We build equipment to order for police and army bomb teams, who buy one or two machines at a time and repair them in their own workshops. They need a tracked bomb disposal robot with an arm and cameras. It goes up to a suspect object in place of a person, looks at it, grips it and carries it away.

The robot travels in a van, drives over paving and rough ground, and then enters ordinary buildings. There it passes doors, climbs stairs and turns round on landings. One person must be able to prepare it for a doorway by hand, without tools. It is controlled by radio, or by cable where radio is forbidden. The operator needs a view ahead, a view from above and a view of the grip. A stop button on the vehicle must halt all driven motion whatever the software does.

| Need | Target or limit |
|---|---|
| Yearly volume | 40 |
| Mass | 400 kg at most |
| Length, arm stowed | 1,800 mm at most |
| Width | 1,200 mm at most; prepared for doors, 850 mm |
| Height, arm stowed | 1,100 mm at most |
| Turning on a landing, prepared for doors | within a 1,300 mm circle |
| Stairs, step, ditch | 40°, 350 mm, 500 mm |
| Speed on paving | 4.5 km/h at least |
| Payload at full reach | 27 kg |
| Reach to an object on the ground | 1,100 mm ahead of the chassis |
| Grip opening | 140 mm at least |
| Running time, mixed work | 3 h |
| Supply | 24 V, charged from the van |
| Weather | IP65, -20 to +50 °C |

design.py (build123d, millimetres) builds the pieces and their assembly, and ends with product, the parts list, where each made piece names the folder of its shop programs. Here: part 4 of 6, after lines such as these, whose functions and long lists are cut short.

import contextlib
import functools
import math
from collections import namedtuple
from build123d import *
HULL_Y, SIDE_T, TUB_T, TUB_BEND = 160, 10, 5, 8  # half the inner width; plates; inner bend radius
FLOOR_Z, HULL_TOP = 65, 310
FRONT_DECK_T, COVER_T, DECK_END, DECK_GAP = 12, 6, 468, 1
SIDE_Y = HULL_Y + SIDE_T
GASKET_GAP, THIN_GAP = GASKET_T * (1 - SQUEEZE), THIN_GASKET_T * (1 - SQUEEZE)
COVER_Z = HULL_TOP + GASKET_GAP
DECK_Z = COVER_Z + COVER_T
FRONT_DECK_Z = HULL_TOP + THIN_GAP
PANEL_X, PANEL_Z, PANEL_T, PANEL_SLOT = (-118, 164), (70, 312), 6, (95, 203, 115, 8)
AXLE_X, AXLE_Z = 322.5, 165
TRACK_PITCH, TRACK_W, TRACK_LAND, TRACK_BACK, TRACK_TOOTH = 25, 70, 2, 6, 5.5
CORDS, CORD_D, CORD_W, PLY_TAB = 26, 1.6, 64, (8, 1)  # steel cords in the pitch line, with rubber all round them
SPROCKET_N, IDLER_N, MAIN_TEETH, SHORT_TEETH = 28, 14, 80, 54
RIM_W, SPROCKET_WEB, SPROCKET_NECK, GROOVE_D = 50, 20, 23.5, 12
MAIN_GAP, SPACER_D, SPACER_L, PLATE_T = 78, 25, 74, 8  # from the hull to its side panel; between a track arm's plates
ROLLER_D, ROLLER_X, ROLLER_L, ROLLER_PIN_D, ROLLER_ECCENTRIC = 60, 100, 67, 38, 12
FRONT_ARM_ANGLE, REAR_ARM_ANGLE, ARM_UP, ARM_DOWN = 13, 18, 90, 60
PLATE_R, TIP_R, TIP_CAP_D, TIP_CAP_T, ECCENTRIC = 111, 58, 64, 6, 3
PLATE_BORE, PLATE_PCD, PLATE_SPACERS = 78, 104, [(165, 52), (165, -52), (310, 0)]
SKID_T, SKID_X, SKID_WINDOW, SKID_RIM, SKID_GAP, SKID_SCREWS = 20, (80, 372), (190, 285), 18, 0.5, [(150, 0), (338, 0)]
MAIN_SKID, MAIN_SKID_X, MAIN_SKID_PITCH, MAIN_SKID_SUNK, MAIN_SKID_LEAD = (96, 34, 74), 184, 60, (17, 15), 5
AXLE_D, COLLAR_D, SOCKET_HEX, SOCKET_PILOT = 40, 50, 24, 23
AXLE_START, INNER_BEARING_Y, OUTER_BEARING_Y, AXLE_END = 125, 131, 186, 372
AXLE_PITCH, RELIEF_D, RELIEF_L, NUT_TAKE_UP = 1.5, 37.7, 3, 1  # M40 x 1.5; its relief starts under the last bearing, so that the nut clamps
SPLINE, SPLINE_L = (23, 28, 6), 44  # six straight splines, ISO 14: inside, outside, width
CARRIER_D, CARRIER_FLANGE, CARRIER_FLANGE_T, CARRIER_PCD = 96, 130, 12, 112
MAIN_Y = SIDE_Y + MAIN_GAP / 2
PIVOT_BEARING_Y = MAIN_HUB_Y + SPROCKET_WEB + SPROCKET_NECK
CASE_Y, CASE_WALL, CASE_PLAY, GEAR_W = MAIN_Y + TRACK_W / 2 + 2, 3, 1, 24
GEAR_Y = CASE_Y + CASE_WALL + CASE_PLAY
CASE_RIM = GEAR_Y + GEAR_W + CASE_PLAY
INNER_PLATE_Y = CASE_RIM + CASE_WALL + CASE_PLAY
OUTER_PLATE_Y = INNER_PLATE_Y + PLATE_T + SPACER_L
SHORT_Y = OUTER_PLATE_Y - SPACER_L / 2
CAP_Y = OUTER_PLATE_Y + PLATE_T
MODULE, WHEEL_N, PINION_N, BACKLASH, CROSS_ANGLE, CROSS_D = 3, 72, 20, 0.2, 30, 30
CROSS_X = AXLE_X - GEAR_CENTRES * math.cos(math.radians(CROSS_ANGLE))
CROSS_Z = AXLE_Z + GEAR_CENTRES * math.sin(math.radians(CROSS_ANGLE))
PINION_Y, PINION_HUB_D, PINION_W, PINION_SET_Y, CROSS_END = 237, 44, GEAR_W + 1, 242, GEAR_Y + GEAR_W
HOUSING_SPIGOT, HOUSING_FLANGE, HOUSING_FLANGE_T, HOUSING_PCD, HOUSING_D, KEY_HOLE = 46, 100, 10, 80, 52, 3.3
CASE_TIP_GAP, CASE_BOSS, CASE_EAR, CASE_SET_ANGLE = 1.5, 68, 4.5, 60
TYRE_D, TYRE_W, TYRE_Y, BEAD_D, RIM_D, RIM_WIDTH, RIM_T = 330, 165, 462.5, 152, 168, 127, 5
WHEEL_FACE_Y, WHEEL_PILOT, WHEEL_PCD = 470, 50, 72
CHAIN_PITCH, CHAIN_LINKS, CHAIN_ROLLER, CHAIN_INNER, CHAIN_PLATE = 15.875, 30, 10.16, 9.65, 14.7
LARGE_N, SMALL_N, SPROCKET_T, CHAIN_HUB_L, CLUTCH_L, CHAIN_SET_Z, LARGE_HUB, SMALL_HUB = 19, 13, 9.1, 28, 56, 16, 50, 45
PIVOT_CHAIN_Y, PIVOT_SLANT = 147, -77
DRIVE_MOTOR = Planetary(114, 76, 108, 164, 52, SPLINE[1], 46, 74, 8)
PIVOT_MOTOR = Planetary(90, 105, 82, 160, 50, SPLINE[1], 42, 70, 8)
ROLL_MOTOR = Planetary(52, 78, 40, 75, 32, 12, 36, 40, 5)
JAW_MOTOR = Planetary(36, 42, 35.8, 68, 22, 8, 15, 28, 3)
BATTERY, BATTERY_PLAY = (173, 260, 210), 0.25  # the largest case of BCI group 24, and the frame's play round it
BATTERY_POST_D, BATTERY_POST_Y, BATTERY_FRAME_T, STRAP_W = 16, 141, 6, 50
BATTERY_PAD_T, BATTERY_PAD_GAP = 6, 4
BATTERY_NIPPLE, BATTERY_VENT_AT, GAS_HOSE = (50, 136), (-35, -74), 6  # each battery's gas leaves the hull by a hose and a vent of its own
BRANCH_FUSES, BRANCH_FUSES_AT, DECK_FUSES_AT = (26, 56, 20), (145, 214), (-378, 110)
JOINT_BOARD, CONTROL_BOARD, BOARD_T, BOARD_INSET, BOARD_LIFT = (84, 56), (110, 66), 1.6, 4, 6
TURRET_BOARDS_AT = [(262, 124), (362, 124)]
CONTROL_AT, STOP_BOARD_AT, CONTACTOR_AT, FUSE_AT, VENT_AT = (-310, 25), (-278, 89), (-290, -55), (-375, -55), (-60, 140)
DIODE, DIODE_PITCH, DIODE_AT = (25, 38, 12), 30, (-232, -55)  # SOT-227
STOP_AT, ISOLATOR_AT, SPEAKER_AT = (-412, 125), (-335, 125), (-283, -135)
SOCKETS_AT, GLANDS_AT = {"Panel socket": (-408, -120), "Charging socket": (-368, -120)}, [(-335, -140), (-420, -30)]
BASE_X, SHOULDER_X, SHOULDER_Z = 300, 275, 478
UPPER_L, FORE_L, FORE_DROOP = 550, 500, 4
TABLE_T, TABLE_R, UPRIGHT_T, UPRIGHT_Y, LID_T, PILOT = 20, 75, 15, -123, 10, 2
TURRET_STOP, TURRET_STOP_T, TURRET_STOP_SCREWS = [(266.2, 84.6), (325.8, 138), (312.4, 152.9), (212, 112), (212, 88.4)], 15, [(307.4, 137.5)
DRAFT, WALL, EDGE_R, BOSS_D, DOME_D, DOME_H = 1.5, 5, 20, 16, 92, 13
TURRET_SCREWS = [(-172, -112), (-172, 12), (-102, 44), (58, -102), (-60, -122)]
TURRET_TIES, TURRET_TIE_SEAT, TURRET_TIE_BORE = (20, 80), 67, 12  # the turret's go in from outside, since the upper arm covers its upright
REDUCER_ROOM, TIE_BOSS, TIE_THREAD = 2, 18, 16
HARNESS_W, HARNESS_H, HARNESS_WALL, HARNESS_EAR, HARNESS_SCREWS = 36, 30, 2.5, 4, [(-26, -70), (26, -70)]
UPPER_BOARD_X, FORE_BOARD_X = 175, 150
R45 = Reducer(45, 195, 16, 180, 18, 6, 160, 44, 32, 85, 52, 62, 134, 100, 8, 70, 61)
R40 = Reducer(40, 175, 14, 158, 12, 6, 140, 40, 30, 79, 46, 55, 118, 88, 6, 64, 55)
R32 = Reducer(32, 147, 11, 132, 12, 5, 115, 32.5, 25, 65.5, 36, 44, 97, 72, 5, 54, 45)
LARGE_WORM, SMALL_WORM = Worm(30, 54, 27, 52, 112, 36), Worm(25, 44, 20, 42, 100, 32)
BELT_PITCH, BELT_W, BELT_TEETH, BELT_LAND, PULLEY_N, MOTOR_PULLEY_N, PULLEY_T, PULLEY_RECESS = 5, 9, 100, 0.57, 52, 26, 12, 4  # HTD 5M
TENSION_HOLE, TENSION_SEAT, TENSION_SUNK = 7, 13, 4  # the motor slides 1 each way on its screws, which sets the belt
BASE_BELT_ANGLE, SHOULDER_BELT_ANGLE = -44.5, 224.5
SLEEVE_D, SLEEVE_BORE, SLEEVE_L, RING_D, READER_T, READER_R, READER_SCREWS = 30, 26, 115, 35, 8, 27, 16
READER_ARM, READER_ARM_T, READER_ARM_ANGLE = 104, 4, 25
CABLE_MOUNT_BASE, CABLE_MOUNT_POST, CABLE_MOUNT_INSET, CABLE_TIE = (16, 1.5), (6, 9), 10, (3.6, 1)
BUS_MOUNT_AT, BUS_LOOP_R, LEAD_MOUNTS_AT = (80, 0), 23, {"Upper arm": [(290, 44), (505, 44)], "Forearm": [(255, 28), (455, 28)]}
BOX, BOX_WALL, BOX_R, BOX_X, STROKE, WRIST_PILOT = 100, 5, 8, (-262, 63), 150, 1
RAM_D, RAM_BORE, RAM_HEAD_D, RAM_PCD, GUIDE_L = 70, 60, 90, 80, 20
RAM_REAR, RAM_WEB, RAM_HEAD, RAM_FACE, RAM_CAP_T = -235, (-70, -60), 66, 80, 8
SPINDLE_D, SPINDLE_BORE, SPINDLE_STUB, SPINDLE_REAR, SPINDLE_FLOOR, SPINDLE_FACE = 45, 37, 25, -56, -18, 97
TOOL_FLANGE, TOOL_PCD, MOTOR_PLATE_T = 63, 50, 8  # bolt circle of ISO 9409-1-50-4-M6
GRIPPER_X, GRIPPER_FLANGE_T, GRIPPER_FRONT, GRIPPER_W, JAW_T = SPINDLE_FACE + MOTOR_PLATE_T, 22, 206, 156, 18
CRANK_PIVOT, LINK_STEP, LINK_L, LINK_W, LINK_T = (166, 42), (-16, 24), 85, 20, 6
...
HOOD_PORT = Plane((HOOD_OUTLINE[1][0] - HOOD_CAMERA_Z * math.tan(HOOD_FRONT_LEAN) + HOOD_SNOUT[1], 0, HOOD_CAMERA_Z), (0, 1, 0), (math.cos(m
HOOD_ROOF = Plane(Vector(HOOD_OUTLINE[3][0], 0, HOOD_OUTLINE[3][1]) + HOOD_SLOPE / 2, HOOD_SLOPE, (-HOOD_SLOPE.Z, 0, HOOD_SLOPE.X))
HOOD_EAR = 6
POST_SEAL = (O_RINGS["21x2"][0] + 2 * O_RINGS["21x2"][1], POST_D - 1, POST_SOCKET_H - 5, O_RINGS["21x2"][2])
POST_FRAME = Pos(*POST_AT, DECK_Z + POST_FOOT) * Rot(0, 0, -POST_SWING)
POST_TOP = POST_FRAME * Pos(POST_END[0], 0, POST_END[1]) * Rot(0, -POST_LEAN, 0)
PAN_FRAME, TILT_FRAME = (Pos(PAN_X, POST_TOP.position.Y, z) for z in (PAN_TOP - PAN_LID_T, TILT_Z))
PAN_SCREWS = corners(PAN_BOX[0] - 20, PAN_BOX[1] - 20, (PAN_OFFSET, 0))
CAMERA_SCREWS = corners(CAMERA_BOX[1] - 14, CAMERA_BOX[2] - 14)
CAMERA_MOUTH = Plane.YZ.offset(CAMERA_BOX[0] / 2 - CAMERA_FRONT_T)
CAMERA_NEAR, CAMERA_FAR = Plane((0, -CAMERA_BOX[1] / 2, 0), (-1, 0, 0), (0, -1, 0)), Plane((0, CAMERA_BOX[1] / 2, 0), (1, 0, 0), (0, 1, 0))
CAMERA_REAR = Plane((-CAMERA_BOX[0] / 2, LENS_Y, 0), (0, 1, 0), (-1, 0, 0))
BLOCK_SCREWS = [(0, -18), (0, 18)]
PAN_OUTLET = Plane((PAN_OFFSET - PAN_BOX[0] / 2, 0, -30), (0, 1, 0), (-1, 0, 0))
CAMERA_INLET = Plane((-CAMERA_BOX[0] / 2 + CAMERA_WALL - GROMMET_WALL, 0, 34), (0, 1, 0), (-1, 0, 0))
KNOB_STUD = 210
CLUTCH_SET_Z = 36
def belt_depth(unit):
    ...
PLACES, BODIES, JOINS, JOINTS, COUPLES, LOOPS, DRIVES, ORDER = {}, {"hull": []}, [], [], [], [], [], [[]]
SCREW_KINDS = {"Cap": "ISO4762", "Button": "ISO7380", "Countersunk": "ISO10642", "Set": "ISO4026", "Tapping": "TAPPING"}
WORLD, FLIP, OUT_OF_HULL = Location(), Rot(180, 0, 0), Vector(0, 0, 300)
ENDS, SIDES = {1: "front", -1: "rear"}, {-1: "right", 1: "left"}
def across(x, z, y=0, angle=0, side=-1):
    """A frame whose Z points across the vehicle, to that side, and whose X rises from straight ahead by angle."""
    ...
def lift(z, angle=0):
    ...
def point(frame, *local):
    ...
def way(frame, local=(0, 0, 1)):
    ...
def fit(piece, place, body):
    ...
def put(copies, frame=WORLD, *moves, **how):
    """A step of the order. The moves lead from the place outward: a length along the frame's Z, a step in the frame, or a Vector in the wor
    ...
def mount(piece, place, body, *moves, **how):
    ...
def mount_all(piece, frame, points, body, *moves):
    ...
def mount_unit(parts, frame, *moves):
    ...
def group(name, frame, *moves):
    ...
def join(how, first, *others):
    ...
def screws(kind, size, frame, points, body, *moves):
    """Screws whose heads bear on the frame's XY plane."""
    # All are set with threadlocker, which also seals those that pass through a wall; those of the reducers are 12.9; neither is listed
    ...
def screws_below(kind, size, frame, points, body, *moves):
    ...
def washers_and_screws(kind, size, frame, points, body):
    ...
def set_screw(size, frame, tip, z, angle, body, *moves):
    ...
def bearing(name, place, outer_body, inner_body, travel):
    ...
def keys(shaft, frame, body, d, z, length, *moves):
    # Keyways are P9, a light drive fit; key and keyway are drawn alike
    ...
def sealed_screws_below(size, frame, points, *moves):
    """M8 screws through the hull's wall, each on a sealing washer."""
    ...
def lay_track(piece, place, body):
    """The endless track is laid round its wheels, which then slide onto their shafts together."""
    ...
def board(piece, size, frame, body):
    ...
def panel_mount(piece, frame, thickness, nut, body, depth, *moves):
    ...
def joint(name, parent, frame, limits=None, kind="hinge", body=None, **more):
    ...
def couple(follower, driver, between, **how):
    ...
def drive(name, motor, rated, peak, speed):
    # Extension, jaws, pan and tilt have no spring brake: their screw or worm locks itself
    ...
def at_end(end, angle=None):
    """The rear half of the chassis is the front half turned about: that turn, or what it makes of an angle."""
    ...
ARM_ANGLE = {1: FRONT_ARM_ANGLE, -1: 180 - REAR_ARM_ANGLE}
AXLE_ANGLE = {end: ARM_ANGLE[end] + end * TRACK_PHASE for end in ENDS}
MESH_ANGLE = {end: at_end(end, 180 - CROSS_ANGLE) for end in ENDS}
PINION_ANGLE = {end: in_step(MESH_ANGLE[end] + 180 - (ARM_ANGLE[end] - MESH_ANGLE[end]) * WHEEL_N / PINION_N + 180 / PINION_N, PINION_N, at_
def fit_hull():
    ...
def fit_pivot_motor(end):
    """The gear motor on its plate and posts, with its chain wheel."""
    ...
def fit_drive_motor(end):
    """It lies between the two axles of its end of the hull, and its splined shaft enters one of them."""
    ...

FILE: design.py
def fit_axle(end, side):
    body = f"{ENDS[end]} {SIDES[side]} axle"
    fixed, frame = across(end * AXLE_X, AXLE_Z, 0, 0, side), across(end * AXLE_X, AXLE_Z, 0, AXLE_ANGLE[end], side)
    with group(body, fixed, 100):
        carrier = mount("Bearing carrier", fixed, "hull")
        mount("O-ring 90x3", fixed * lift(SEAL_Y), "hull", -45)
        outer = bearing("NUP208", frame * lift(OUTER_BEARING_Y), "hull", body, 40)
        seal = mount("Shaft seal", fixed * lift(COLLAR_Y + 1), "hull", 20)
        axle = mount("Axle", frame, body, 130)
        mount("Bearing spacer", frame * lift(OUTER_BEARING_Y - BEARING_SPACER_L), body, -80)
        inner = bearing("NUP208", frame * lift(INNER_BEARING_Y), "hull", body, -60)
        join("snap", axle, mount("Circlip 40", frame * lift(INNER_BEARING_Y - CIRCLIPS[40][1]), body, -40))
    join("press", carrier, outer[0], inner[0], seal)
    join("press", axle, outer[1], inner[1])
    screws("Cap", "M8x35" if side == -end else "M8x20", fixed * lift(SIDE_Y + CARRIER_FLANGE_T), ring_of(CARRIER_PCD, 6), "hull")
    keys(axle, frame, body, *AXLE_KEYS[0])
    joint(body, "hull", across(end * AXLE_X, AXLE_Z, side * SIDE_Y, 0, 1))
    return axle


def fit_cross_shaft(end, pinion):
    """It turns one and a half times over the track arms' range, so its read head counts whole turns, with the power off too."""
    body, frame = f"{ENDS[end]} cross shaft", across(end * CROSS_X, CROSS_Z, 0, PINION_ANGLE[end], end)
    reader, hub = at_end(end) * across(CROSS_X, CROSS_Z, 0, 90), frame * lift(PIVOT_CHAIN_Y) * FLIP
    mount("Multi-turn reader", reader * lift(HULL_Y - READER_T), "hull", -20, Vector(-end * 70, 0, 0), OUT_OF_HULL)
    screws("Countersunk", "M3x16", reader * lift(SIDE_Y), reader_holes(0), "hull")
    put([clutch := fit("Slip clutch", hub, body)], WORLD, (0, -end * 40, 0), (-end * 95, 0, 0), 200)
    with group(body, frame, -440):
        shaft = mount("Cross shaft", frame, body)
        keys(shaft, frame, body, *CROSS_KEYS[1])
        join("glue", shaft, mount("Encoder ring", frame * lift(-HULL_Y), body, -120))
    set_screw("M6x10", hub, CROSS_D / 2, CLUTCH_SET_Z, 90, body)
    for side in SIDES:
        fixed = across(end * CROSS_X, CROSS_Z, 0, MESH_ANGLE[end] + end * CASE_SET_ANGLE, side)
        with group(f"{body} {SIDES[side]} housing", fixed, 120):
            join("press", mount("Cross shaft housing", fixed, "hull"), *(mount("Needle bearing", fixed * lift(y), "hull", travel) for y, travel in zip(NEEDLES_Y, (-30, 40))))
            mount("O-ring 42x2", fixed * lift(SEAL_Y), "hull", -15)
        screws("Countersunk", "M8x20", fixed * lift(SIDE_Y + HOUSING_FLANGE_T), HOUSING_SCREWS, "hull")
    chain = mount("Chain", at_end(end) * across(CROSS_X, CROSS_Z, PIVOT_CHAIN_Y, PIVOT_SLANT), "hull", in_place="wound")
    joint(body, "hull", across(end * CROSS_X, CROSS_Z, 0, 0, -end))
    couple(f"{ENDS[end]} pivot motor", body, [pinion, clutch], belt=chain)
    return shaft


def fit_main_track(side):
    frame, sprockets = at_end(-side) * across(0, 0, -SIDE_Y), {}
    with group(f"{SIDES[side]} main track", frame, 220):
        for end in ENDS:
            sprockets[end] = mount("Track sprocket", across(end * AXLE_X, AXLE_Z, 0, AXLE_ANGLE[end], side) * lift(MAIN_Y - RIM_W / 2), f"{ENDS[end]} {SIDES[side]} axle", 80)
        for k, (screw, turn) in enumerate(zip(ROLLER_SCREWS, ROLLER_TURNS[side])):
            pin = frame * Pos(*screw) * Rot(0, 0, turn) * Pos(-ROLLER_ECCENTRIC, 0)
            with group(body := f"{SIDES[side]} roller {k + 1}", frame, 90):
                mount("Roller pin", pin, "hull")
                mount("Roller", pin, body, -90)
            joint(body, "hull", pin * lift(MAIN_GAP / 2))
        mount_all("Main skid", frame, MAIN_SKIDS, "hull", 90)
        belt = lay_track("Main track", across(0, 0, side * MAIN_Y), "hull")
    sealed_screws_below("M8x25", frame * lift(-SIDE_T), ROLLER_SCREWS, 70, OUT_OF_HULL)
    washers_and_screws("Cap", "M8x70", frame * lift(MAIN_SKID[2] - MAIN_SKID_SUNK[1]), MAIN_SKID_HOLES, "hull")
    couple(f"{ENDS[side]} {SIDES[side]} axle", f"{ENDS[-side]} {SIDES[side]} axle", [sprockets[side], sprockets[-side]], belt=belt)
    mount("Side panel", frame * lift(MAIN_GAP), "hull", 30)
    screws("Button", "M8x20", frame * lift(MAIN_GAP + PANEL_T), ROLLER_SCREWS, "hull")


def fit_arm_gears(end, side, axle, cross_shaft):
    """A track arm's last stage, in its case."""
    place, cross = f"{ENDS[end]} {SIDES[side]}", f"{ENDS[end]} cross shaft"
    body, gear = f"{place} track arm", across(end * CROSS_X, CROSS_Z, 0, PINION_ANGLE[end], side)
    arm, case = (across(end * AXLE_X, AXLE_Z, 0, angle, side) for angle in (ARM_ANGLE[end], MESH_ANGLE[end]))
    keys(cross_shaft, gear, cross, *CROSS_KEYS[2], KEYS[CROSS_D][2] + 0.3, (50, 0, 0))
    mount("Gear case", case, "hull", 150)
    with group(f"{place} pinion", gear, 50):  # its set screw is tightened afterwards, through the holes in case and housing
        pinion = mount("Pivot pinion", gear * lift(PINION_Y), cross)
        set_screw("M5x5", gear, CROSS_D / 2, PINION_SET_Y, 90, cross)
    with group(f"{place} pivot wheel", arm, 150):  # warmed to 80 C, so that its bearing passes the outer seat and shrinks onto its own
        wheel = mount("Pivot wheel", arm * lift(GEAR_Y), body)
        outer, inner = bearing("6208", arm * lift(PIVOT_BEARING_Y), body, f"{place} axle", -40)
        join("press", wheel, outer)
        join("snap", wheel, mount("Bore circlip", arm * lift(PIVOT_BEARING_Y - BORE_CIRCLIP[1]), body, -20))
        for (_, _, z, _), travel in zip(WHEEL_SEALS, (-10, 20)):
            mount("O-ring 120x2", arm * lift(GEAR_Y + z), body, travel)
    join("press", axle, inner)
    set_screw("M6x8", case * Pos(*PINION_AT), HOUSING_D / 2, PINION_SET_Y, -end * side * CASE_SET_ANGLE, "hull")
    mount("Gear cover", case * lift(CASE_RIM), "hull", 110)  # it is bedded in flange sealant; that isn't drawn
    screws("Countersunk", "M3x8", case * lift(CASE_RIM + CASE_WALL), CASE_SCREWS, "hull")
    return pinion, wheel


def fit_track_arm(end, side, axle, cross_shaft):
    place = f"{ENDS[end]} {SIDES[side]}"
    body, shaft, idler, cross = f"{place} track arm", f"{place} axle", f"{place} idler", f"{ENDS[end]} cross shaft"
    arm, hub = (across(end * AXLE_X, AXLE_Z, 0, angle, side) for angle in (ARM_ANGLE[end], AXLE_ANGLE[end]))
    inside, tip = INNER_PLATE_Y + PLATE_T, arm * Pos(TRACK_ARM_L, 0)
    pinion, wheel = fit_arm_gears(end, side, axle, cross_shaft)
    with group(f"{body}, inner half", arm, 140):
        mount("Track arm plate", arm * lift(INNER_PLATE_Y), body)
        mount_all("Spacer", arm * lift(inside), PLATE_SPACERS, body, 20)
        screws_below("Button", "M8x20", arm * lift(INNER_PLATE_Y), PLATE_SPACERS, body)
        mount("Track skid", arm * lift(inside), body, 80)
        screws_below("Button", "M6x20", arm * lift(INNER_PLATE_Y), SKID_SCREWS, body)
    screws("Cap", "M8x20", arm * lift(inside), ring_of(PLATE_PCD, 6), body)
    keys(axle, hub, shaft, *AXLE_KEYS[1], 6, (110, 0, 0))
    with group(f"{body}, track", arm, 120):
        mount("Idler axle", tip * lift(inside), body)
        with group(idler, arm, 80):
            small = mount("Idler", across(*point(tip)[::2], side * (inside + IDLER_GAP), ARM_ANGLE[end] + end * SHORT_LOOP.mesh(1), side), idler)
            rings = [bearing("6204", tip * lift(inside + IDLER_GAP + z), idler, body, travel) for z, travel in ((0, -20), (RIM_W - BEARINGS["6204"][2], 20))]
        mount("Idler collar", tip * lift(OUTER_PLATE_Y - IDLER_GAP), body, 20)
        large = mount("Track sprocket", hub * lift(SHORT_Y + RIM_W / 2) * FLIP, shaft, -120)
        belt = lay_track("Short track", across(end * AXLE_X, AXLE_Z, side * SHORT_Y, ARM_ANGLE[end], -end), body)
    mount("Tip cap", arm * Pos(TIP_X, 0, INNER_PLATE_Y) * FLIP, body, 20)
    screws_below("Countersunk", "M8x30", arm * lift(INNER_PLATE_Y - TIP_CAP_T), [(TIP_X, 0)], body)
    mount("Axle sleeve", hub * lift(SLEEVE_Y), shaft, 80)
    join("press", axle, bearing("6008", arm * lift(LOOSE_BEARING_Y), body, shaft, 40)[1])  # shrunk on at 80 C
    mount("Axle nut", hub * lift(OUTER_PLATE_Y), shaft, 25)  # oiled, 140 N m once the rings are cold, against a key in the axle's hexagon
    with group(f"{body}, outer half", arm, 50):
        mount("Track arm plate", arm * lift(OUTER_PLATE_Y), body)
        mount("Pivot cap", arm * lift(OUTER_PLATE_Y), body, -25)
        mount("Track skid", arm * lift(OUTER_PLATE_Y - SKID_T), body, -30)
        screws("Button", "M6x20", arm * lift(CAP_Y), SKID_SCREWS, body)
        screws("Button", "M8x20", arm * lift(CAP_Y), ring_of(PLATE_PCD, 6), body)
    screws("Button", "M8x20", arm * lift(CAP_Y), PLATE_SPACERS, body)
    mount("Tip cap", arm * Pos(TIP_X, 0, CAP_Y), body, 20)
    screws("Countersunk", "M8x30", arm * lift(CAP_Y + TIP_CAP_T), [(TIP_X, 0)], body)
    join("press", small, *(outer for outer, _ in rings))
    raised = FRONT_ARM_ANGLE if end > 0 else REAR_ARM_ANGLE
    joint(body, "hull", across(end * AXLE_X, AXLE_Z, side * SHORT_Y, 0, -end), [-ARM_DOWN - raised, ARM_UP - raised])
    joint(idler, body, across(*point(tip)[::2], side * SHORT_Y, 0, 1))
    couple(idler, shaft, [small, large], belt=belt)
    if side < 0:
        couple(cross, body, [pinion, wheel], ratio=-WHEEL_N / PINION_N)
    else:
        couple(body, cross, [wheel, pinion], ratio=-PINION_N / WHEEL_N)


def fit_wheel(end, side):
    body, hub = f"{ENDS[end]} {SIDES[side]} axle", across(end * AXLE_X, AXLE_Z, 0, AXLE_ANGLE[end], side)
    with group(f"{ENDS[end]} {SIDES[side]} wheel", hub, 110):
        mount("Wheel adapter", hub, body)
        _, tyre = mount_unit([(piece, hub * lift(TYRE_Y), body) for piece in ("Rim", "Tyre")], hub, 110)
        screws("Cap", "M8x16", hub * lift(WHEEL_FACE_Y + RIM_T), ring_of(WHEEL_PCD, 4, 45), body)
    mount("Wheel knob", hub * lift(ADAPTER.outside[-1][1]), body, 250)
    return [body, tyre]


def fit_batteries():
    for end in ENDS:
        mount("Battery", at_end(end) * Pos(BATTERY[0] / 2, 0, FLOOR_TOP), "hull", 260)
    with group("battery strap", strap := lift(FLOOR_TOP + BATTERY[2] + BATTERY_PAD_GAP), 50):
        join("glue", mount("Battery strap", strap, "hull"), *mount_all("Battery pad", strap * FLIP, [(end * STRAP_W / 4, 0) for end in ENDS], "hull", 20))
    screws("Button", "M8x20", strap * lift(BATTERY_FRAME_T), BATTERY_POSTS, "hull")
    mount("Cover gasket", lift(HULL_TOP), "hull", 30)
    with group("battery cover", WORLD, 30):
        mount("Battery cover", lift(COVER_Z), "hull")
        for end in ENDS:
            panel_mount("Battery vent", at_end(end) * Pos(*BATTERY_VENT_AT, COVER_Z) * Rot(0, 180, 0), COVER_T, "Flame arrester", "hull", COVER_T + 6)
    screws("Button", "M6x20", lift(DECK_Z), deck_holes(0), "hull")
    mount("Vent", Pos(*VENT_AT, DECK_Z), "hull", 20)


def fit_rear_deck():
    top, below = lambda p: Pos(*p, DECK_Z), lambda p: Pos(*p, COVER_Z) * FLIP
    mount("Deck gasket", lift(HULL_TOP), "hull", 30)
    with group("rear deck", WORLD, 90):
        deck = mount("Rear deck", lift(COVER_Z), "hull")
        join("weld", mount("Mast column", top(MAST_AT), "hull", 20), deck, mount("Mast plate", top(MAST_AT) * lift(MAST_H), "hull", 20))
        board("Control board", CONTROL_BOARD, below(CONTROL_AT), "hull")
        board("Stop board", JOINT_BOARD, below(STOP_BOARD_AT), "hull")
        mount("Bypass diode", below(DIODE_AT), "hull", 30)  # its base is insulated, and the deck cools it
        screws_below("Cap", "M4x8", lift(COVER_Z - 2), DIODE_HOLES, "hull")
        for piece, p, holes in (("Contactor", CONTACTOR_AT, CONTACTOR_HOLES), ("Fuse holder", FUSE_AT, FUSE_HOLES)):
            mount(piece, below(p), "hull", 30)
            screws_below("Cap", "M5x10", lift(COVER_Z - 5), holes, "hull")
        mount("Deck fuses", below(DECK_FUSES_AT), "hull", 30)
        screws_below("Cap", "M4x10", lift(COVER_Z - 4), DECK_FUSE_HOLES, "hull")
        for piece, p, nut, depth in (("Stop button", STOP_AT, 22, 47), ("Isolator", ISOLATOR_AT, 22, 45), *((socket, p, 24, 24) for socket, p in SOCKETS_AT.items())):
            panel_mount(piece, top(p), COVER_T, f"Panel nut M{nut}", "hull", depth)
        panel_mount("Speaker", top(SPEAKER_AT), COVER_T, "Thin nut M10", "hull", 16)
        join("press", deck, mount("Cable bush", below(POST_AT), "hull", 20))
        mount_all("Cable gland", lift(DECK_Z), GLANDS_AT, "hull", 20)
    screws("Button", "M6x20", lift(DECK_Z), deck_holes(-1), "hull")
    mount("Radio buffer", RADIO_FRAME * lift(-BUFFER_H), "hull", 20)
    mount("Radio", RADIO_FRAME, "hull", 20)
    for piece, p in zip(("Antenna", "Stub antenna"), ANTENNAS_AT):
        mount(piece, RADIO_FRAME * Pos(*p, RADIO_FOOT + RADIO[2]), "hull", 20)


RADIO_FRAME = Pos(*MAST_AT, DECK_Z + MAST_H + MAST_PLATE[2] + BUFFER_H)


def fit_servo(frame, body, output, seat, how, *moves):
    """A servo behind a wall; its shaft turns a hub in a bearing. The frame lies on the wall's outer face."""
    back = frame * lift(-PAN_LID_T)
    rings = bearing("6804", frame * lift(-BEARINGS["6804"][2]), body, output, 20)
    join(how, seat, rings[0])
    join("press", mount("Camera hub", frame, output, 20), rings[1])  # before the servo goes in, so that an anvil reaches the inner ring
    motor = mount_unit([("Servo", back, body), ("Servo shaft", back, output)], frame, *moves)
    screws("Countersunk", "M3x12", frame, SERVO_HOLES, body)
    set_screw("M3x8", frame, SERVO_FLAT, HUB_SET_Z, 0, output)
    return motor

def fit_camera_mast():
    foot, pan, near, far = Pos(*POST_AT, DECK_Z), PAN_FRAME * lift(PAN_LID_T), TILT_FRAME * CAMERA_NEAR.location, TILT_FRAME * CAMERA_FAR.location
    mount("Post socket", foot, "hull", 20)  # bedded in sealant; that isn't drawn
    screws("Cap", "M5x12", lift(DECK_Z + POST_FLANGE_T), POST_HOLES, "hull")
    mount("O-ring 21x2", foot * lift(POST_SEAL[2]), "hull", 15)
    post = mount("Camera post", POST_FRAME, "hull", 60)
    set_screw("M6x8", foot, POST_D / 2 - 2.5, POST_PIN_Z, 90, "hull")
    set_screw("M6x6", foot, POST_D / 2, POST_CLAMP_Z, 90, "hull")
    join("glue", post, box := mount("Pan housing", PAN_FRAME, "hull", Vector(way(POST_TOP)) * 50))
    join("snap", box, mount("Grommet", PAN_FRAME * PAN_OUTLET.location, "hull", 10))
    mount("Pan gasket", PAN_FRAME * lift(-FOAM_GAP), "hull", 20)
    with group("pan drive", WORLD, 50):
        drive("pan", fit_servo(pan, "hull", "yoke", mount("Pan lid", PAN_FRAME, "hull"), "press", -30), 3, 6, 30)
    screws("Tapping", "2.9x19", pan, PAN_SCREWS, "hull")
    mount("Yoke", pan * lift(HUB_L), "yoke", 20)
    screws("Button", "M4x10", pan * lift(HUB_L + YOKE_T), ring_of(HUB_PCD, 4, 45), "yoke")
    with group("camera head", WORLD, 90):
        drive("tilt", fit_servo(near, "camera", "yoke", shell := mount("Camera housing", TILT_FRAME, "camera"), "glue", -20, (-110, 0, 0)), 3, 6, 20)
    screws("Button", "M4x10", near * lift(HUB_L + YOKE_T), ring_of(HUB_PCD, 4, 45), "yoke")
    join("snap", shell, mount("Grommet", TILT_FRAME * CAMERA_INLET.location, "camera", 10))
    mount("Trunnion", far, "camera", 20)
    mount("Mast lamp", far * lift(TRUNNION_L), "camera", 45)
    mount("Thin nut M10", far * lift(-CAMERA_WALL) * FLIP, "camera", 20, (80, 0, 0))
    rear, mouth = TILT_FRAME * CAMERA_REAR.location, TILT_FRAME * CAMERA_MOUTH.location
    mount("Zoom camera", rear * lift(-CAMERA_WALL), "camera", -110)
    screws("Button", "M3x8", rear, BLOCK_SCREWS, "camera")
    mount("Camera gasket", mouth * lift(-FOAM_GAP), "camera", 20)
    with group("camera front", mouth, 20):
        join("glue", mount("Camera front", mouth, "camera"), mount("Window", mouth * Pos(LENS_Y, 0, -2), "camera", -10))
    screws("Tapping", "2.9x13", mouth * lift(CAMERA_FRONT_T), CAMERA_SCREWS, "camera")
    joint("pan", "hull", pan, [-180, 180], body="yoke")
    joint("tilt", "yoke", near, [-90, 90], body="camera")


# The arm's frames: Z along the joint's axis, the origin on the inner face of the lid that carries the drive
BASE = Pos(BASE_X, 0, FRONT_DECK_Z)
TURRET_FRAME = across(SHOULDER_X, SHOULDER_Z, UPRIGHT_Y, 180, 1)
UPPER_FRAME = across(SHOULDER_X, SHOULDER_Z, UPPER_Y, 180, 1)
FORE_FRAME = across(SHOULDER_X - UPPER_L, SHOULDER_Z, FORE_Y, -FORE_DROOP, 1)
ELBOW, WRIST = UPPER_FRAME * Pos(UPPER_L, 0), FORE_FRAME * Pos(FORE_L, 0)
HAND = Pos(WRIST.position.X, HAND_Y, WRIST.position.Z) * Rot(0, FORE_DROOP, 0)
RAM_FRAME = HAND * Plane((0, 0, 0), (0, 0, 1), (1, 0, 0)).location


def on_reducer(unit, angle):
    """A place at the rim of a reducer's back, in its joint's frame; X points to the axis."""
    return Pos(*polar(unit.body / 2 - CABLE_MOUNT_INSET, angle), -unit.flange - unit.depth) * Rot(0, 0, angle + 180) * FLIP


def on_gearbox(worm):
    """A place in the corner of a link's worm gearbox, beside its pulley, in the joint's frame."""
    return Pos(CABLE_MOUNT_INSET - worm.half - BELT_CENTRES, CABLE_MOUNT_INSET - worm.offset - worm.can_d / 2, -worm.high) * FLIP


def on_floor(link, p):
    return Pos(*p, WALL - link.depth)


# Where the bus passes a belt it is tied to the drive itself, so that it comes off with the lid
DRIVE_MOUNTS = {"shoulder": {"reducer": on_reducer(R45, 270)}, "elbow": {"motor": on_gearbox(LARGE_WORM), "reducer": on_reducer(R40, 180)}, "wrist": {"motor": on_gearbox(SMALL_WORM)}}


def fit_joint_drive(name, frame, lid_t, unit, worm, belt_angle, can_angle, body, output, output_angle=0, ties=()):
    """Reducer, pulleys, belt and worm gear motor, all on the inner face of a lid."""
    # Flange sealant lies under the reducer's flange, its output face and the motor; it isn't drawn
    fast, rotor, size = f"{name} input", f"{name} motor", f"Reducer {unit.size}"
    seat, wheel = frame * lift(-unit.flange), frame * lift(-input_depth(unit) - PULLEY_T + PULLEY_RECESS, belt_angle + 180)
    parts = mount_unit([(f"{size} housing", seat, body), (f"{size} output", seat * lift(0, output_angle), output), (f"{size} input", seat * lift(0, belt_angle + 180), fast)], frame, -40)
    length = 5 * round((unit.flange + lid_t - 1) / 5)
    (washers_and_screws if length > unit.flange + lid_t else screws)("Cap", f"M{unit.screw}x{length}", seat * FLIP, flipped(flange_holes(unit, ties)), body)
    large = mount(f"Pulley {unit.size}", wheel, fast, -20)
    screws_below("Cap", "M4x8", wheel * lift(4), ring_of(unit.stub_pcd, 6), fast)
    case = frame * Pos(*polar(BELT_CENTRES, belt_angle))
    shaft, title = case * lift(0, belt_angle + BELT_LOOP.mesh(1)), name.capitalize()
    with group(rotor, frame, -30):
        motor = mount_unit([(f"{title} motor", case * lift(0, can_angle), body), (f"{title} motor shaft", shaft, rotor)], frame)
        small = mount("Motor pulley", shaft * lift(-belt_depth(unit)), rotor, -30)
        set_screw("M4x8", shaft, 4, -belt_depth(unit) - 10.5, 0, rotor)
    washers_and_screws("Button", f"M5x{20 if lid_t > FRONT_DECK_T else 16}", frame * lift(lid_t - TENSION_SUNK), motor_holes(worm, belt_angle), body)
    belt = mount("Joint belt", frame * lift(-belt_depth(unit), belt_angle), body, in_place="wound")  # endless: it is slipped over the pulleys while the motor is loose
    for carrier, place in DRIVE_MOUNTS.get(name, {}).items():
        join("glue", {"motor": motor, "reducer": parts}[carrier][0], mount("Bus mount", frame * place, body, 30))
    joint(fast, body, frame)
    joint(rotor, body, shaft)
    couple(fast, name, [parts[2], parts[1]], ratio=-160, unit=True)
    couple(rotor, fast, [small, large], belt=belt)
    return motor


def fit_sleeve(piece, frame, unit, link, body):
    """The tube that lines a hollow joint, with the ring of that joint's encoder."""
    sleeve = mount(piece, frame * lift(-reader_depth(unit)), body, -50)
    join("glue", sleeve, link, mount("Encoder ring", frame * lift(-reader_depth(unit)), body, -20))
    return sleeve


def fit_gasket(piece, link, frame, body):
    mount(piece, frame * lift(-GASKET_GAP), body, 20)
    mount_all("Limiter washer", frame * lift(-GASKET_GAP), link.screws, body, 20)


def fit_reader(link, frame, body):
    mount("Encoder reader", frame * Pos(*link.at) * lift(-reader_depth(link.unit), link.reader), body, 100)
    screws_below("Countersunk", f"M3x{5 * math.floor((READER_T - outer_z(link) - reader_depth(link.unit)) / 5)}", frame * lift(outer_z(link)), reader_holes(link.reader, link.at), body)


def fit_front_deck():
    reader = BASE * lift(-reader_depth(R40), READER_ARM_ANGLE)
    with group("front deck", WORLD, 110):
        mount("Front deck", lift(FRONT_DECK_Z), "hull")
        mount("Front gasket", lift(HULL_TOP), "hull", -20)
        mount("Turret stop", lift(FRONT_DECK_Z + FRONT_DECK_T), "hull", 20)
        screws("Countersunk", "M8x25", lift(FRONT_DECK_Z + FRONT_DECK_T + TURRET_STOP_T), TURRET_STOP_SCREWS, "hull")
        drive("turret", fit_joint_drive("turret", BASE, FRONT_DECK_T, R40, LARGE_WORM, BASE_BELT_ANGLE, 90, "hull", "turret"), 294, 647, 12)
        for p in TURRET_BOARDS_AT:
            board("Joint board", JOINT_BOARD, Pos(*p, FRONT_DECK_Z) * FLIP, "hull")
        mount("Reader post", reader * Pos(READER_ARM, 0), "hull", -20)
        screws("Countersunk", "M8x25", lift(FRONT_DECK_Z + FRONT_DECK_T), [READER_POST_AT], "hull")
        with group("turret encoder", reader, -20):
            mount("Reader arm", reader * lift(-READER_ARM_T), "hull")
            mount("Encoder reader", reader, "hull", 20)
            screws_below("Button", "M3x10", reader * lift(-READER_ARM_T), reader_holes(0), "hull")
        screws_below("Button", "M8x20", reader * lift(-READER_ARM_T), [(READER_ARM, 0)], "hull")
    screws("Countersunk", "M6x25", lift(FRONT_DECK_Z + FRONT_DECK_T), deck_holes(1), "hull")


def fit_turret():
    table = Pos(BASE_X, 0, TABLE_Z)
    with group("turret", WORLD, 120):
        join("weld", plate := mount("Turntable", table, "turret"), mount("Turret upright", TURRET_FRAME, "turret", -30))
        drive("shoulder", fit_joint_drive("shoulder", TURRET_FRAME, UPRIGHT_T, R45, LARGE_WORM, SHOULDER_BELT_ANGLE, 0, "turret", "upper arm", ties=TURRET_TIES), 819, 1100, 5.6)
        with group("turret housing", TURRET_FRAME, -100):  # for the belt, motor or read head it comes off with the arm left on
            mount("Turret housing", TURRET_FRAME, "turret")
            fit_reader(TURRET, TURRET_FRAME, "turret")
            fit_gasket("Turret gasket", TURRET, TURRET_FRAME, "turret")
        screws("Countersunk", "M6x30", TURRET_FRAME * lift(UPRIGHT_T), TURRET_SCREWS, "turret")
        seat, ties = TURRET_FRAME * lift(-TURRET_TIE_SEAT) * FLIP, flipped(tie_holes(R45, TURRET_TIES))
        mount_all("Small sealing washer", seat, ties, "turret", 40)
        screws("Cap", "M6x80", seat * lift(SMALL_SEALING_WASHER[2]), ties, "turret", 110)
        fit_sleeve("Cable sleeve", BASE, R40, plate, "turret")
    screws("Cap", "M6x20", table * lift(TABLE_T - HEAD_SUNK), ring_of(R40.out_pcd, 12), "turret")
    mount("Harness cover", table * lift(TABLE_T), "turret", (0, 30, 0), 60)  # it is bedded in sealant; that isn't drawn
    screws("Cap", "M4x10", table * lift(TABLE_T + HARNESS_EAR), HARNESS_SCREWS, "turret")
    joint("turret", "hull", BASE, [-90, 90], after={"elbow": 75, "shoulder": 70})


def fit_link(piece, link, frame, before, name, worm, board_x, output, output_angle):
    """A cast link on the joint before it, and its lid with the next joint's drive."""
    body = piece.lower()
    with group(body, frame, 120):
        casting = mount(piece, frame, body)
        fit_reader(link, frame, body)
        for holder, places in (("Bus mount", [BUS_MOUNT_AT]), ("Lead mount", LEAD_MOUNTS_AT[piece])):
            join("glue", casting, *(mount(holder, frame * on_floor(link, p), body, link.depth) for p in places))
        fit_sleeve("Shoulder sleeve" if link.carrier is R45 else "Cable sleeve", before, link.carrier, casting, body)
    screws("Cap", f"M{link.carrier.out_screw}x{25 if link.seat > 12 else 20}", frame * lift(seat_z(link) + link.seat), ring_of(link.carrier.out_pcd, 12), body)
    fit_gasket(f"{piece} gasket", link, frame, body)
    with group(f"{body} lid", frame, 100):  # for a belt or board, the lid comes off with the links beyond it left on
        mount(f"{piece} lid", frame, body)
        motor = fit_joint_drive(name, frame * Pos(*link.at), LID_T, link.unit, worm, 180, 90, body, output, output_angle, link.ties)
        board("Joint board", JOINT_BOARD, frame * Pos(board_x, 0) * FLIP, body)
    screws("Countersunk", "M6x25", frame * lift(LID_T), link.screws, body)
    screws("Countersunk", f"M{link.unit.screw}x{5 * math.floor((LID_T + link.unit.flange + TIE_THREAD) / 5)}", frame * lift(LID_T), tie_holes(link.unit, link.ties, link.at), body)
    return motor


def fit_wrist_housing():
    top, bottom = HAND * BOX_TOP.location, HAND * BOX_BOTTOM.location
    anchor = HAND * Plane((ACTUATOR_X - ANCHOR_T, 0, -BOX / 2), (0, -1, 0), (0, 0, -1)).location
    actuator = HAND * Plane((ACTUATOR_X, 0, ACTUATOR_Z), (0, 1, 0), (1, 0, 0)).location
    with group("wrist housing", WRIST, 100):
        sleeve = fit_sleeve("Wrist sleeve", WRIST, R32, housing := mount("Wrist housing", HAND, "hand"), "hand")
        join("press", sleeve, mount("Cable seal", WRIST * lift(-30), "hand", -60))  # shuts the sealed arm off from the hand
        with group("extension actuator", bottom, 30):
            mount("Actuator anchor", anchor, "hand")
            motor = mount_unit([("Actuator", actuator, "hand"), ("Actuator rod", actuator, "ram")], actuator, 20)
            screws_below("Button", "M8x16", actuator * lift(-ANCHOR_T), [(0, 0)], "hand")
        screws("Button", "M4x8", bottom * lift(ANCHOR_T), ANCHOR_SCREWS, "hand")
    put([fit("Cap screw M5x10", WRIST * Pos(*p, output_rise(R32) + BOX_WALL - WRIST_PILOT), "hand") for p in ring_of(R32.out_pcd, 12)], WRIST, BOX + 20)
    join("press", housing, mount("Cable bush", top * Pos(*HOOD_CABLE), "hand", 20))
    mount("Side cover", HAND * BOX_FAR.location, "hand", 20)
    screws("Button", "M4x8", HAND * BOX_FAR.location * lift(SIDE_COVER_T), SIDE_COVER_SCREWS, "hand")
    board("Hand board", CONTROL_BOARD, top * Pos(HOOD_BOARD_X, 0), "hand")
    mount("Lead block", top * Pos(HOOD_OUTLINE[0][0] - 1, 0), "hand", 20)
    with group("arm camera", top, 40):
        mount("Arm camera hood", top, "hand")
        panel_mount("Arm lamp", top * HOOD_ROOF.location, HOOD_WALL, "Thin nut M10", "hand", 10)
        panel_mount("Bullet camera", top * HOOD_PORT.location, HOOD_WALL, "Panel nut M24", "hand", 34, Vector(way(top, (-25, 0, 0))), Vector(way(top, (0, 0, -110))))
    screws("Cap", "M4x10", top * lift(HOOD_EAR), HOOD_SCREWS, "hand")
    joint("extension", "hand", RAM_FRAME, [0, STROKE], "slide", "ram")
    drive("extension", motor, 1200, 1500, 15)
    return housing


def fit_ram(housing):
    r, web = RAM_FRAME, RAM_FRAME * lift(RAM_WEB[0])
    with group("ram", r, 320):
        ram = mount("Ram", r, "ram")
        drive("wrist roll", motor := mount_unit([("Roll motor", web, "ram"), ("Roll motor shaft", web, "gripper")], r, -220), 30, 40, 48)
        put([fit("Cap screw M5x16", r * Pos(*p, RAM_WEB[1]), "ram") for p in ring_of(ROLL_MOTOR.pcd, 4, 45)], r, 180)
        _, rotor = mount_unit([("Slip ring", r * lift(SLIP_RING_X), "ram"), ("Slip ring rotor", r * lift(SLIP_RING_X), "gripper")], r, 150)
        set_screw("M5x5", r, RAM_BORE / 2, SLIP_RING_X + SLIP_RING_L / 2, 90, "ram")
        with group("spindle", r, 160):
            spindle = mount("Spindle", r, "gripper")
            rings = bearing("RB4510", r * lift(ROLL_BEARING_X), "ram", "gripper", -150)
            join("snap", spindle, mount("Circlip 45", r * lift(ROLL_BEARING_X - CIRCLIPS[45][1]), "gripper", -140))
        mount("Ram cap", r * lift(RAM_FACE), "ram", 30)
        screws("Cap", "M4x16", r * lift(RAM_FACE + RAM_CAP_T), ring_of(RAM_PCD, 6, 30), "ram")
        mount("Ram guide", r * lift(BOX_X[1] - GUIDE_L), "hand", -310)
    join("press", ram, rings[0])
    join("press", spindle, rings[1])
    join("glue", spindle, rotor, motor[1])  # retaining compound; the key carries the torque
    for face in (BOX_TOP, BOX_BOTTOM):
        screws("Button", "M5x16", HAND * face.location, GUIDE_SCREWS, "hand")
    mount("Ram guide", r * lift(RAM_REAR, 90), "ram", -60)
    for angle in (0, 180):
        screws("Button", "M5x10", r * beside(GUIDE_W / 2 - GUIDE_SUNK, PISTON_X, angle).location, [(0, 0)], "ram")
    for face in (BOX_TOP, BOX_BOTTOM):
        join("press", housing, mount("Hole plug", HAND * face.location * Pos(PISTON_X, 0), "hand", 15))
    join("press", housing, mount("Tube plug", r * lift(BOX_X[0]), "hand", -30))
    screws("Button", "M8x20", r * lift(RAM_FACE + RAM_CAP_T), [(ACTUATOR_Z, 0)], "ram")
    joint("wrist roll", "ram", r * lift(RAM_FACE), body="gripper")


def fit_bushes(seat, frame, points, body):
    """A flanged bush from each face; the frame lies midway between them."""
    for face, places in ((frame, points), (frame * FLIP, flipped(points))):
        join("press", seat, *mount_all("Jaw bush", face * lift(JAW_T / 2), places, body, 15))


def fit_pivot_screw(frame, body):
    """It clamps the two plates of a crank or link to their sleeve; all heads lie on top."""
    top = HAND * Pos((HAND.inverse() * frame).position) * lift(JAW_GAP / 2 + LINK_T)
    below = top * lift(-JAW_GAP - 2 * LINK_T) * FLIP
    mount("Shoulder screw", top, body, 50)
    mount("Washer M6", below, body, 15)
    mount("Lock nut M6", below * lift(WASHERS[6][2]), body, 15)


def fit_jaw(side, frame, nut):
    crank, link, finger = (f"{side} {part}" for part in ("crank", "link", "finger"))
    arms = [("Jaw crank", frame * Pos(*CRANK_PIVOT), crank), ("Jaw link", frame * Pos(*IDLE_PIVOT), link)]
    tip, pin = frame * Pos(CRANK_PIVOT[0] + LINK_L, CRANK_PIVOT[1]), frame * Pos(nut_x(0), NUT_PIN_Y) * lift(0, CRANK_ANGLE)
    join("press", nut, mount("Nut pin", pin * lift(-NUT_PIN[1] / 2), "jaw nut", 40))
    for k, face in enumerate((pin, pin * FLIP)):
        mount("Jaw slider", face * lift(JAW_T / 2), slider := f"{side} slider {k + 1}", 15)
        joint(slider, crank, face * lift(JAW_GAP / 2) * Rot(0, 90, 0), sorted(round(fork_reach(a) - fork_reach(0), 2) for a in (JAW_OPEN, -90 - CRANK_ANGLE)), "slide")
        LOOPS.append({"between": [slider, "jaw nut"], "at": point(face, 0, 0, JAW_GAP / 2), "axis": way(face)})
    for piece, pivot, body in arms:
        mount("Jaw sleeve", pivot * lift(-JAW_GAP / 2), body, 30)
        for z, travel in ((-JAW_GAP / 2 - LINK_T, -20), (JAW_GAP / 2, 20)):
            mount(piece, pivot * lift(z), body, travel)
        fit_pivot_screw(pivot, body)
        joint(body, "gripper", pivot)
    with group(finger, tip, (60, 0, 0)):
        back = mount("Finger", tip * lift(-JAW_T / 2), finger)
        join("glue", back, mount("Finger pad", tip * Pos(0, -FINGER_FACE, -JAW_T / 2), finger, (0, -10, 0)))
        fit_bushes(back, tip, FINGER_PIVOTS, finger)
        for _, pivot, body in arms:
            mount("Jaw sleeve", pivot * Pos(LINK_L, 0, -JAW_GAP / 2), body, 30)
    for _, pivot, body in arms:
        fit_pivot_screw(pivot * Pos(LINK_L, 0), body)
    joint(finger, crank, tip)
    LOOPS.append({"between": [link, finger], "at": point(tip, *LINK_STEP, 0), "axis": way(tip)})


def fit_gripper():
    r, face = RAM_FRAME, RAM_FRAME * lift(SPINDLE_FACE)
    with group("jaw drive", r, 130):
        mount("Jaw motor plate", face, "gripper")
        motor = mount_unit([("Jaw motor", face, "gripper"), ("Jaw motor shaft", face, "jaw screw")], r, -30)
        screws("Cap", "M3x10", face * lift(MOTOR_PLATE_T - 3.5), ring_of(JAW_MOTOR.pcd, 4, 45), "gripper")
    with group("gripper", r, 30):
        fit_bushes(body := mount("Gripper body", HAND, "gripper"), HAND, GRIPPER_PIVOTS, "gripper")
        nut = mount("Jaw nut", HAND * Pos(nut_x(0), 0), "jaw nut", 40)
        with group("jaw screw", r, -100):  # its double row bearing takes the thrust both ways, between the body's shoulder and the motor's plate
            screw = mount("Jaw screw", r, "jaw screw")
            rings = bearing("3202", r * lift(GRIPPER_X), "gripper", "jaw screw", 100)
            mount("Bearing nut", r * lift(JAW_BEARING_END), "jaw screw", 90)
    screws("Cap", "M6x40", r * lift(GRIPPER_X + GRIPPER_FLANGE_T), ring_of(TOOL_PCD, 4, 45), "gripper")
    join("press", body, rings[0])
    join("press", screw, rings[1])
    for side, frame in (("left", HAND), ("right", HAND * FLIP)):
        fit_jaw(side, frame, nut)
    joint("jaws", "gripper", r * lift(GRIPPER_X) * FLIP, [round((nut_x(a) - nut_x(0)) * 360 / JAW_PITCH) for a in (JAW_SHUT, JAW_OPEN)], body="jaw screw")
    joint("jaw nut", "gripper", r * lift(nut_x(0)), [round(nut_x(a) - nut_x(0), 2) for a in (JAW_SHUT, JAW_OPEN)], "slide")
    couple("jaw nut", "jaws", [nut, screw], ratio=JAW_PITCH / 360)
    drive("jaws", motor, 4, 4.3, 660)  # about 600 N on each finger; the motor's encoder ends the opening, and its current sets the grip


def fit_robot():
    fit_hull()
    axles, pivots, cross_shafts = {}, {}, {}
    for end in ENDS:
        pivots[end], pinion = fit_pivot_motor(end)
        cross_shafts[end] = fit_cross_shaft(end, pinion)
        fit_drive_motor(end)
        for side in (-end, end):
            axles[end, side] = fit_axle(end, side)
    for side in SIDES:
        fit_main_track(side)
    for end in ENDS:
        for side in SIDES:
            fit_track_arm(end, side, axles[end, side], cross_shafts[end])
        drive(f"{ENDS[end]} right track arm", pivots[end], 900, 1260, 10)
    fit_batteries()
    fit_front_deck()
    fit_rear_deck()
    fit_turret()
    drive("elbow", fit_link("Upper arm", UPPER_ARM, UPPER_FRAME, TURRET_FRAME, "elbow", LARGE_WORM, UPPER_BOARD_X, "forearm", 180 + FORE_DROOP), 380, 750, 10)
    drive("wrist", fit_link("Forearm", FOREARM, FORE_FRAME, ELBOW, "wrist", SMALL_WORM, FORE_BOARD_X, "hand", 0), 137, 372, 15)
    # Folded, the arm lies among the masts and fittings of the deck: each axis has its whole range once the others have moved clear
    joint("shoulder", "turret", TURRET_FRAME, [0, 190], body="upper arm", after={"turret": 15, "elbow": 175})
    joint("elbow", "upper arm", ELBOW * FLIP, [0, 200], body="forearm", after={"turret": 60})
    joint("wrist", "forearm", WRIST * FLIP, [-90, 90], body="hand", after={"elbow": 90, "shoulder": 90})
    fit_ram(fit_wrist_housing())
    fit_gripper()
    fit_camera_mast()
    return [fit_wheel(end, side) for end in ENDS for side in SIDES]


WHEELS = fit_robot()


# ---------------------------------------------------------------- what the pieces are
PALE, BLACK, BARE, TRACK_RUBBER = "#c4c6c0 paint", "black paint", "aluminium", "#d6d3c4 plastic"
AL, SHEET_AL, HARD_AL, CAST_AL, STEEL, TOUGH, STAINLESS = "aluminium 6061-T6", "aluminium 5052-H32", "aluminium 7075-T6", "aluminium A356", "steel C45", "alloy steel 42CrMo4", "stainless steel 304"

MADE = {
    (SHEET_AL, PALE): ["Hull tub", "Battery frame", "Battery cover", "Rear deck", "Side panel", "Side cover"],
    (SHEET_AL, BLACK): ["Yoke"],
    (AL, PALE): ["Hull side", "End bar", "Middle bar", "Battery post", "Front deck", "Turret stop", "Mast column", "Mast plate", "Turntable", "Turret upright", "Upper arm lid", "Forearm lid", "Wrist housing", "Camera post"],
    (AL, "#6f7377 paint"): ["Pan lid"],
    (CAST_AL, PALE): ["Turret housing", "Upper arm", "Forearm"],
    (AL, BLACK): ["Track arm plate", "Camera front"],
    (AL, "black anodised aluminium"): ["Pivot cap", "Gear case", "Gear cover", "Trunnion"],
    (AL, BARE): ["Drive motor bell", "Pivot post", "Reader post", "Bearing carrier", "Track sprocket", "Idler", "Idler collar", "Tip cap", "Spacer", "Pulley 45", "Pulley 40", "Pulley 32",
                 "Ram", "Ram cap", "Jaw motor plate", "Post socket", "Camera hub"],
    (SHEET_AL, BARE): ["Battery strap", "Reader arm"],
    (HARD_AL, BARE): ["Roller pin", "Gripper body", "Finger"],
    ("structural steel S355", "zinc steel"): ["Pivot motor plate", "Actuator anchor"],
    (TOUGH, "blackened steel"): ["Axle", "Cross shaft", "Pivot wheel", "Pivot pinion"],
    (TOUGH, "zinc steel"): ["Wheel adapter"],
    (STEEL, "zinc steel"): ["Cross shaft housing"],
    (STEEL, "blackened steel"): ["Axle sleeve", "Bearing spacer", "Idler axle", "Spindle", "Jaw screw"],
    (STAINLESS, "stainless steel"): ["Jaw crank", "Jaw link", "Jaw sleeve"],
    ("phosphor bronze", "bronze"): ["Jaw nut", "Jaw slider"],
    ("acetal (POM)", "white plastic"): ["Roller", "Ram guide"],
    ("acetal (POM)", "black plastic"): ["Track skid", "Main skid"],
    ("phenolic laminate", "brown plastic"): ["Cable sleeve", "Shoulder sleeve", "Wrist sleeve"],
    ("rubber NR", TRACK_RUBBER): ["Main track", "Short track"],
    ("rubber EPDM", "black rubber"): ["Cover gasket", "Deck gasket"],
    ("rubber NBR", "black rubber"): ["Finger pad", "Front gasket", "Turret gasket", "Upper arm gasket", "Forearm gasket"],
    ("foam", "black rubber"): ["Battery pad", "Pan gasket", "Camera gasket"],
    ("PA12", PALE): ["Arm camera hood", "Harness cover"],
    ("PA12", BLACK): ["Pan housing", "Camera housing"],
    ("FR4", "green plastic"): ["Joint board", "Track arm board", "Stop board", "Control board", "Hand board"],
}


def thread(d, start, end, at=(0, 0), male=False, pitch=None):
    return {"male": male, "d": d, "pitch": pitch or PITCH[d], "from": [*at, start], "to": [*at, end]}


def threads(d, start, end, points):
    return [thread(d, start, end, [round(v, 3) for v in p]) for p in points]


def side_thread(d, start, end, z):
    return {"male": False, "d": d, "pitch": PITCH[d], "from": [start, 0, z], "to": [end, 0, z]}


def bought(name, grams, finish, *screwed, material="steel", **more):
    return {"bought": name, "grams": grams, "material": material, "finish": finish, **({"threads": list(screwed)} if screwed else {}), **more}


def unit_of(name, **parts):
    """The parts of one bought unit: each with its mass, finish and threads."""
    return {piece.replace("_", " "): bought(name, *rest) for piece, rest in parts.items()}


def gear_motor(piece, name, m, grams, shaft_grams):
    return {piece: bought(name, grams, "black paint", *threads(m.screw, 0, -2 * m.screw, ring_of(m.pcd, 4, 45))), f"{piece} shaft": bought(name, shaft_grams, "steel")}


def worm_motor(piece, name, w, grams):
    return {piece: bought(name, grams, "dark grey paint", *threads(5, 0, -10, corners(w.holes, w.holes))), f"{piece} shaft": bought(name, 20, "steel")}


def reducer(u, torque, *grams):
    name, low = f"strain wave reducer, hollow unit {u.size}, 160 to 1, {torque[0]} N m average, {torque[1]} N m peak, bore {u.bore}", u.face + 1 - u.length
    tapped = [(), threads(u.out_screw, u.face, u.face - 1.5 * u.out_screw, ring_of(u.out_pcd, 12)), threads(4, low, low + 4.5, ring_of(u.stub_pcd, 6))]
    return {f"Reducer {u.size} {part}": bought(name, mass, "steel", *holes) for part, mass, holes in zip(("housing", "output", "input"), grams, tapped)}


def bearing_rings(size, name=None, *grams):
    return {f"Bearing {size} {ring} ring": bought(name, grams[k], "steel") if name else {"bought": f"BEARING {size}"} for k, ring in enumerate(("outer", "inner"))}


def neck(d, length):
    return thread(d, 0, -length, male=True, pitch=1.5)


WHEEL = "pneumatic wheel 13 x 6.50-6, turf tyre on an aluminium rim"
BOUGHT = {
    **{piece: {"bought": f"{SCREW_KINDS[piece.split()[0]]} {piece.split()[2]}"} for piece in PLACES if piece.split()[0] in SCREW_KINDS},
    "Lock nut M6": {"bought": "ISO7040 M6"}, "Nut pin": {"bought": f"ISO2338 {NUT_PIN[0]}x{NUT_PIN[1]}"}, "Thin nut M10": {"bought": "ISO4035 M10"}, **{f"Washer M{d}": {"bought": f"ISO7089 M{d}"} for d in WASHERS},
    "Sealing washer": bought("bonded sealing washer M8, 8.7 x 14 x 1, steel with an NBR lip", 1, "zinc steel"),
    "Small sealing washer": bought("bonded sealing washer M6, 6.7 x 11 x 1, steel with an NBR lip", 0.6, "zinc steel"),
    "Limiter washer": bought("small washer ISO 7092 M6, 6.4 x 11 x 1.6, stainless", 0.8, "stainless steel", material="stainless steel"),
    **{f"O-ring {size}": bought(f"O-ring {size}, NBR 70", round(inside * cord * cord / 320, 1), "black rubber", material="rubber NBR") for size, (inside, cord, _) in O_RINGS.items()},
    **{f"{track} cord": bought(f"endless ply of {CORDS} steel cords {CORD_D} in raw rubber, {CORD_W} wide, {teeth * TRACK_PITCH} long, 55 kN", round(teeth * TRACK_PITCH * CORDS / 100), TRACK_RUBBER, flexible=True)
       for track, teeth in (("Main track", MAIN_TEETH), ("Short track", SHORT_TEETH))},
    **{f"Panel nut M{d}": bought(f"panel nut M{d} x 1.5, brass", d - 14, "nickel", thread(d, 0, 4, pitch=1.5), material="brass") for d in (22, 24)},
    "Standoff": bought("male-female hexagon standoff M3 x 6 + 4, 5.5 across flats, brass", 1.3, "nickel", thread(3, 0, -4, male=True), thread(3, BOARD_LIFT, 1), material="brass"),
    "Shoulder screw": bought("socket head shoulder screw ISO 7379, 8 x 30 with M6 x 11, 12.9", 19, "blackened steel", thread(6, -JAW_PIN[1] - 2.6, -JAW_PIN[1] - 11, male=True)),
    "Jaw bush": bought("flanged composite bush ISO 3547, 12 x 14 x 9, flange 20, steel with a PTFE lining, runs dry", 4, "steel"),
    "Bearing nut": bought("self-locking bearing nut KM2, M15 x 1, 25 x 5", 10, "steel", thread(BEARING_NUT[1], 0, BEARING_NUT[2], pitch=1)),
    "Axle nut": bought("self-locking bearing nut KM8, M40 x 1.5, 58 x 9", 85, "zinc steel", thread(AXLE_D, 0, AXLE_NUT_T, pitch=AXLE_PITCH)),
    "Bore circlip": bought("bore circlip DIN 472 80 x 2.5, groove 83.5 x 2.65", 22, "blackened steel", material="spring steel", flexible=True),
    **{f"Key {KEYS[d][0]}x{length}": bought(f"parallel key DIN6885 A {KEYS[d][0]} x {KEYS[d][1]} x {length}, steel C45", grams, "steel") for d, length, grams in ((30, 32, 13), (30, 50, 21), (40, 36, 25))},
    **{f"Circlip {d}": bought(f"shaft circlip DIN 471 {d} x {thick}, groove {groove} x {width}", round(d * d * thick / 400, 1), "blackened steel", material="spring steel", flexible=True) for d, (groove, thick, width) in CIRCLIPS.items()},
    **bearing_rings("NUP208", "cylindrical roller bearing NUP208, 40 x 80 x 18, greased, 53 kN static", 270, 130), **bearing_rings("6008", "sealed ball bearing 6008-2RS C3, 40 x 68 x 15", 125, 65),
    **bearing_rings("RB4510", "crossed roller bearing RB4510, 45 x 70 x 10, sealed", 90, 60),
    **bearing_rings("6208", "sealed ball bearing 6208-2RS C4, 40 x 80 x 18, 19 kN static", 240, 130),  # both its rings are tight, which takes up the extra clearance
    **bearing_rings("3202", "sealed double row angular contact ball bearing 3202-2RS, 15 x 35 x 15.9, 6.7 kN static", 42, 24),
    **bearing_rings("6204", "sealed ball bearing 6204-2RS C4, 20 x 47 x 14, 6.5 kN static", 70, 40),  # the tight outer ring takes up the extra clearance
    **bearing_rings("6804"),  # this too is sealed (2RS)
    "Needle bearing": bought("drawn cup needle bearing HK3024-2RS, 30 x 37 x 24, sealed", 47, "steel"),
    "Shaft seal": bought("double-lip shaft seal DIN 3760 AS 50 x 80 x 8, NBR", 35, "black rubber", material="rubber NBR"),
    "Tyre": bought(WHEEL, 3400, "black rubber", material="rubber"), "Rim": bought(WHEEL, 1900, "#dcdddb paint", material="aluminium"),
    "Wheel knob": bought("aluminium star knob DIN 6336, 63, with a stainless stud M12 x 210 and nylon locking patch", 300, "aluminium", thread(12, 30 - KNOB_STUD, 1 - KNOB_STUD, male=True)),
    "Chain": bought(f"roller chain ISO 606 10B-1, {CHAIN_LINKS} links", 450, "blackened steel"),
    "Small chain wheel": bought(f"sprocket 10B-1, {SMALL_N} teeth, splined bore 6 x 23 x 28 ISO 14, with set screw", 330, "steel", side_thread(6, -SMALL_HUB / 2, -SPLINE[1] / 2, CHAIN_SET_Z)),
    "Slip clutch": bought(f"friction torque limiter 350 N m with sprocket 10B-1, {LARGE_N} teeth, bore 30 with two keyways", 1150, "steel",
                          {"male": False, "d": 6, "pitch": PITCH[6], "from": [0, LARGE_HUB / 2, CLUTCH_SET_Z], "to": [0, CROSS_D / 2, CLUTCH_SET_Z]}),
    **gear_motor("Drive motor", "planetary gear motor 24 V 1500 W, 35 to 1, 150 N m, 300 N m peak, splined shaft, with spring brake and encoder", DRIVE_MOTOR, 14800, 240),
    **gear_motor("Pivot motor", "planetary gear motor 24 V 250 W, 343 to 1, 190 N m, 280 N m peak, splined shaft, with spring brake and encoder", PIVOT_MOTOR, 8800, 220),
    **gear_motor("Roll motor", "planetary gear motor 52 mm, 24 V 60 W, 8 rpm, 30 N m, with spring brake and encoder", ROLL_MOTOR, 1350, 40),
    **gear_motor("Jaw motor", "planetary gear motor 36 mm, 24 V 70 W, 110 rpm, 4 N m, with encoder", JAW_MOTOR, 520, 12),
    **worm_motor("Turret motor", "worm gear motor 24 V 150 W, 5 to 1, with spring brake and encoder", LARGE_WORM, 2200),
    **worm_motor("Shoulder motor", "worm gear motor 24 V 200 W, 10 to 1, with spring brake and encoder", LARGE_WORM, 2400),
    **worm_motor("Elbow motor", "worm gear motor 24 V 150 W, 5 to 1, long shaft, with spring brake and encoder", LARGE_WORM, 2200),
    **worm_motor("Wrist motor", "worm gear motor 24 V 75 W, 5 to 1, with spring brake and encoder", SMALL_WORM, 1200),
    **reducer(R45, (819, 1147), 6800, 2000, 860), **reducer(R40, (586, 841), 5236, 1540, 660), **reducer(R32, (281, 484), 3060, 900, 400),
    "Motor pulley": bought(f"timing pulley HTD 5M, {MOTOR_PULLEY_N} teeth, belt 9, bore 10 with a flat, with flanges and set screw", 50, "aluminium", side_thread(4, 13, 4.1, -10.5), material="aluminium"),
    "Joint belt": bought(f"high-torque timing belt HTD {BELT_TEETH * BELT_PITCH}-5M-{BELT_W}, aramid cords, 400 N working pull", 18, "black rubber", material="rubber", flexible=True),
    "Encoder ring": bought("magnetic ring for an absolute encoder, 30 x 35 x 7", 10, "black plastic"),
    **{piece: bought(f"read head of an absolute magnetic encoder, {turns}, 5 V, SSI on RS-422, gap 0.3 to 1.3", 10, "blue plastic", *threads(3, 0, READER_T, reader_holes(0)), material="plastic")
       for piece, turns in (("Encoder reader", "single-turn"), ("Multi-turn reader", "multi-turn by a Wiegand counter that needs no supply"))},
    **unit_of("linear actuator 24 V 60 W, 1200 N, 15 mm/s, stroke 150, self-locking, with limit switches and potentiometer",
              Actuator=(1100, "dark grey paint", thread(8, 0, 14)), Actuator_rod=(200, "stainless steel", thread(8, ACTUATOR_L, ACTUATOR_L - 16))),
    **unit_of("through-bore slip ring 25 x 60 x 25, 6 ways of 5 A", Slip_ring=(110, "black plastic"), Slip_ring_rotor=(40, "aluminium")),
    **unit_of("worm gear servo 24 V 8 W, 3 N m, 5 rpm, self-locking, with encoder, IP65", Servo=(190, "black plastic", *threads(3, 0, -6, SERVO_HOLES)), Servo_shaft=(8, "steel")),
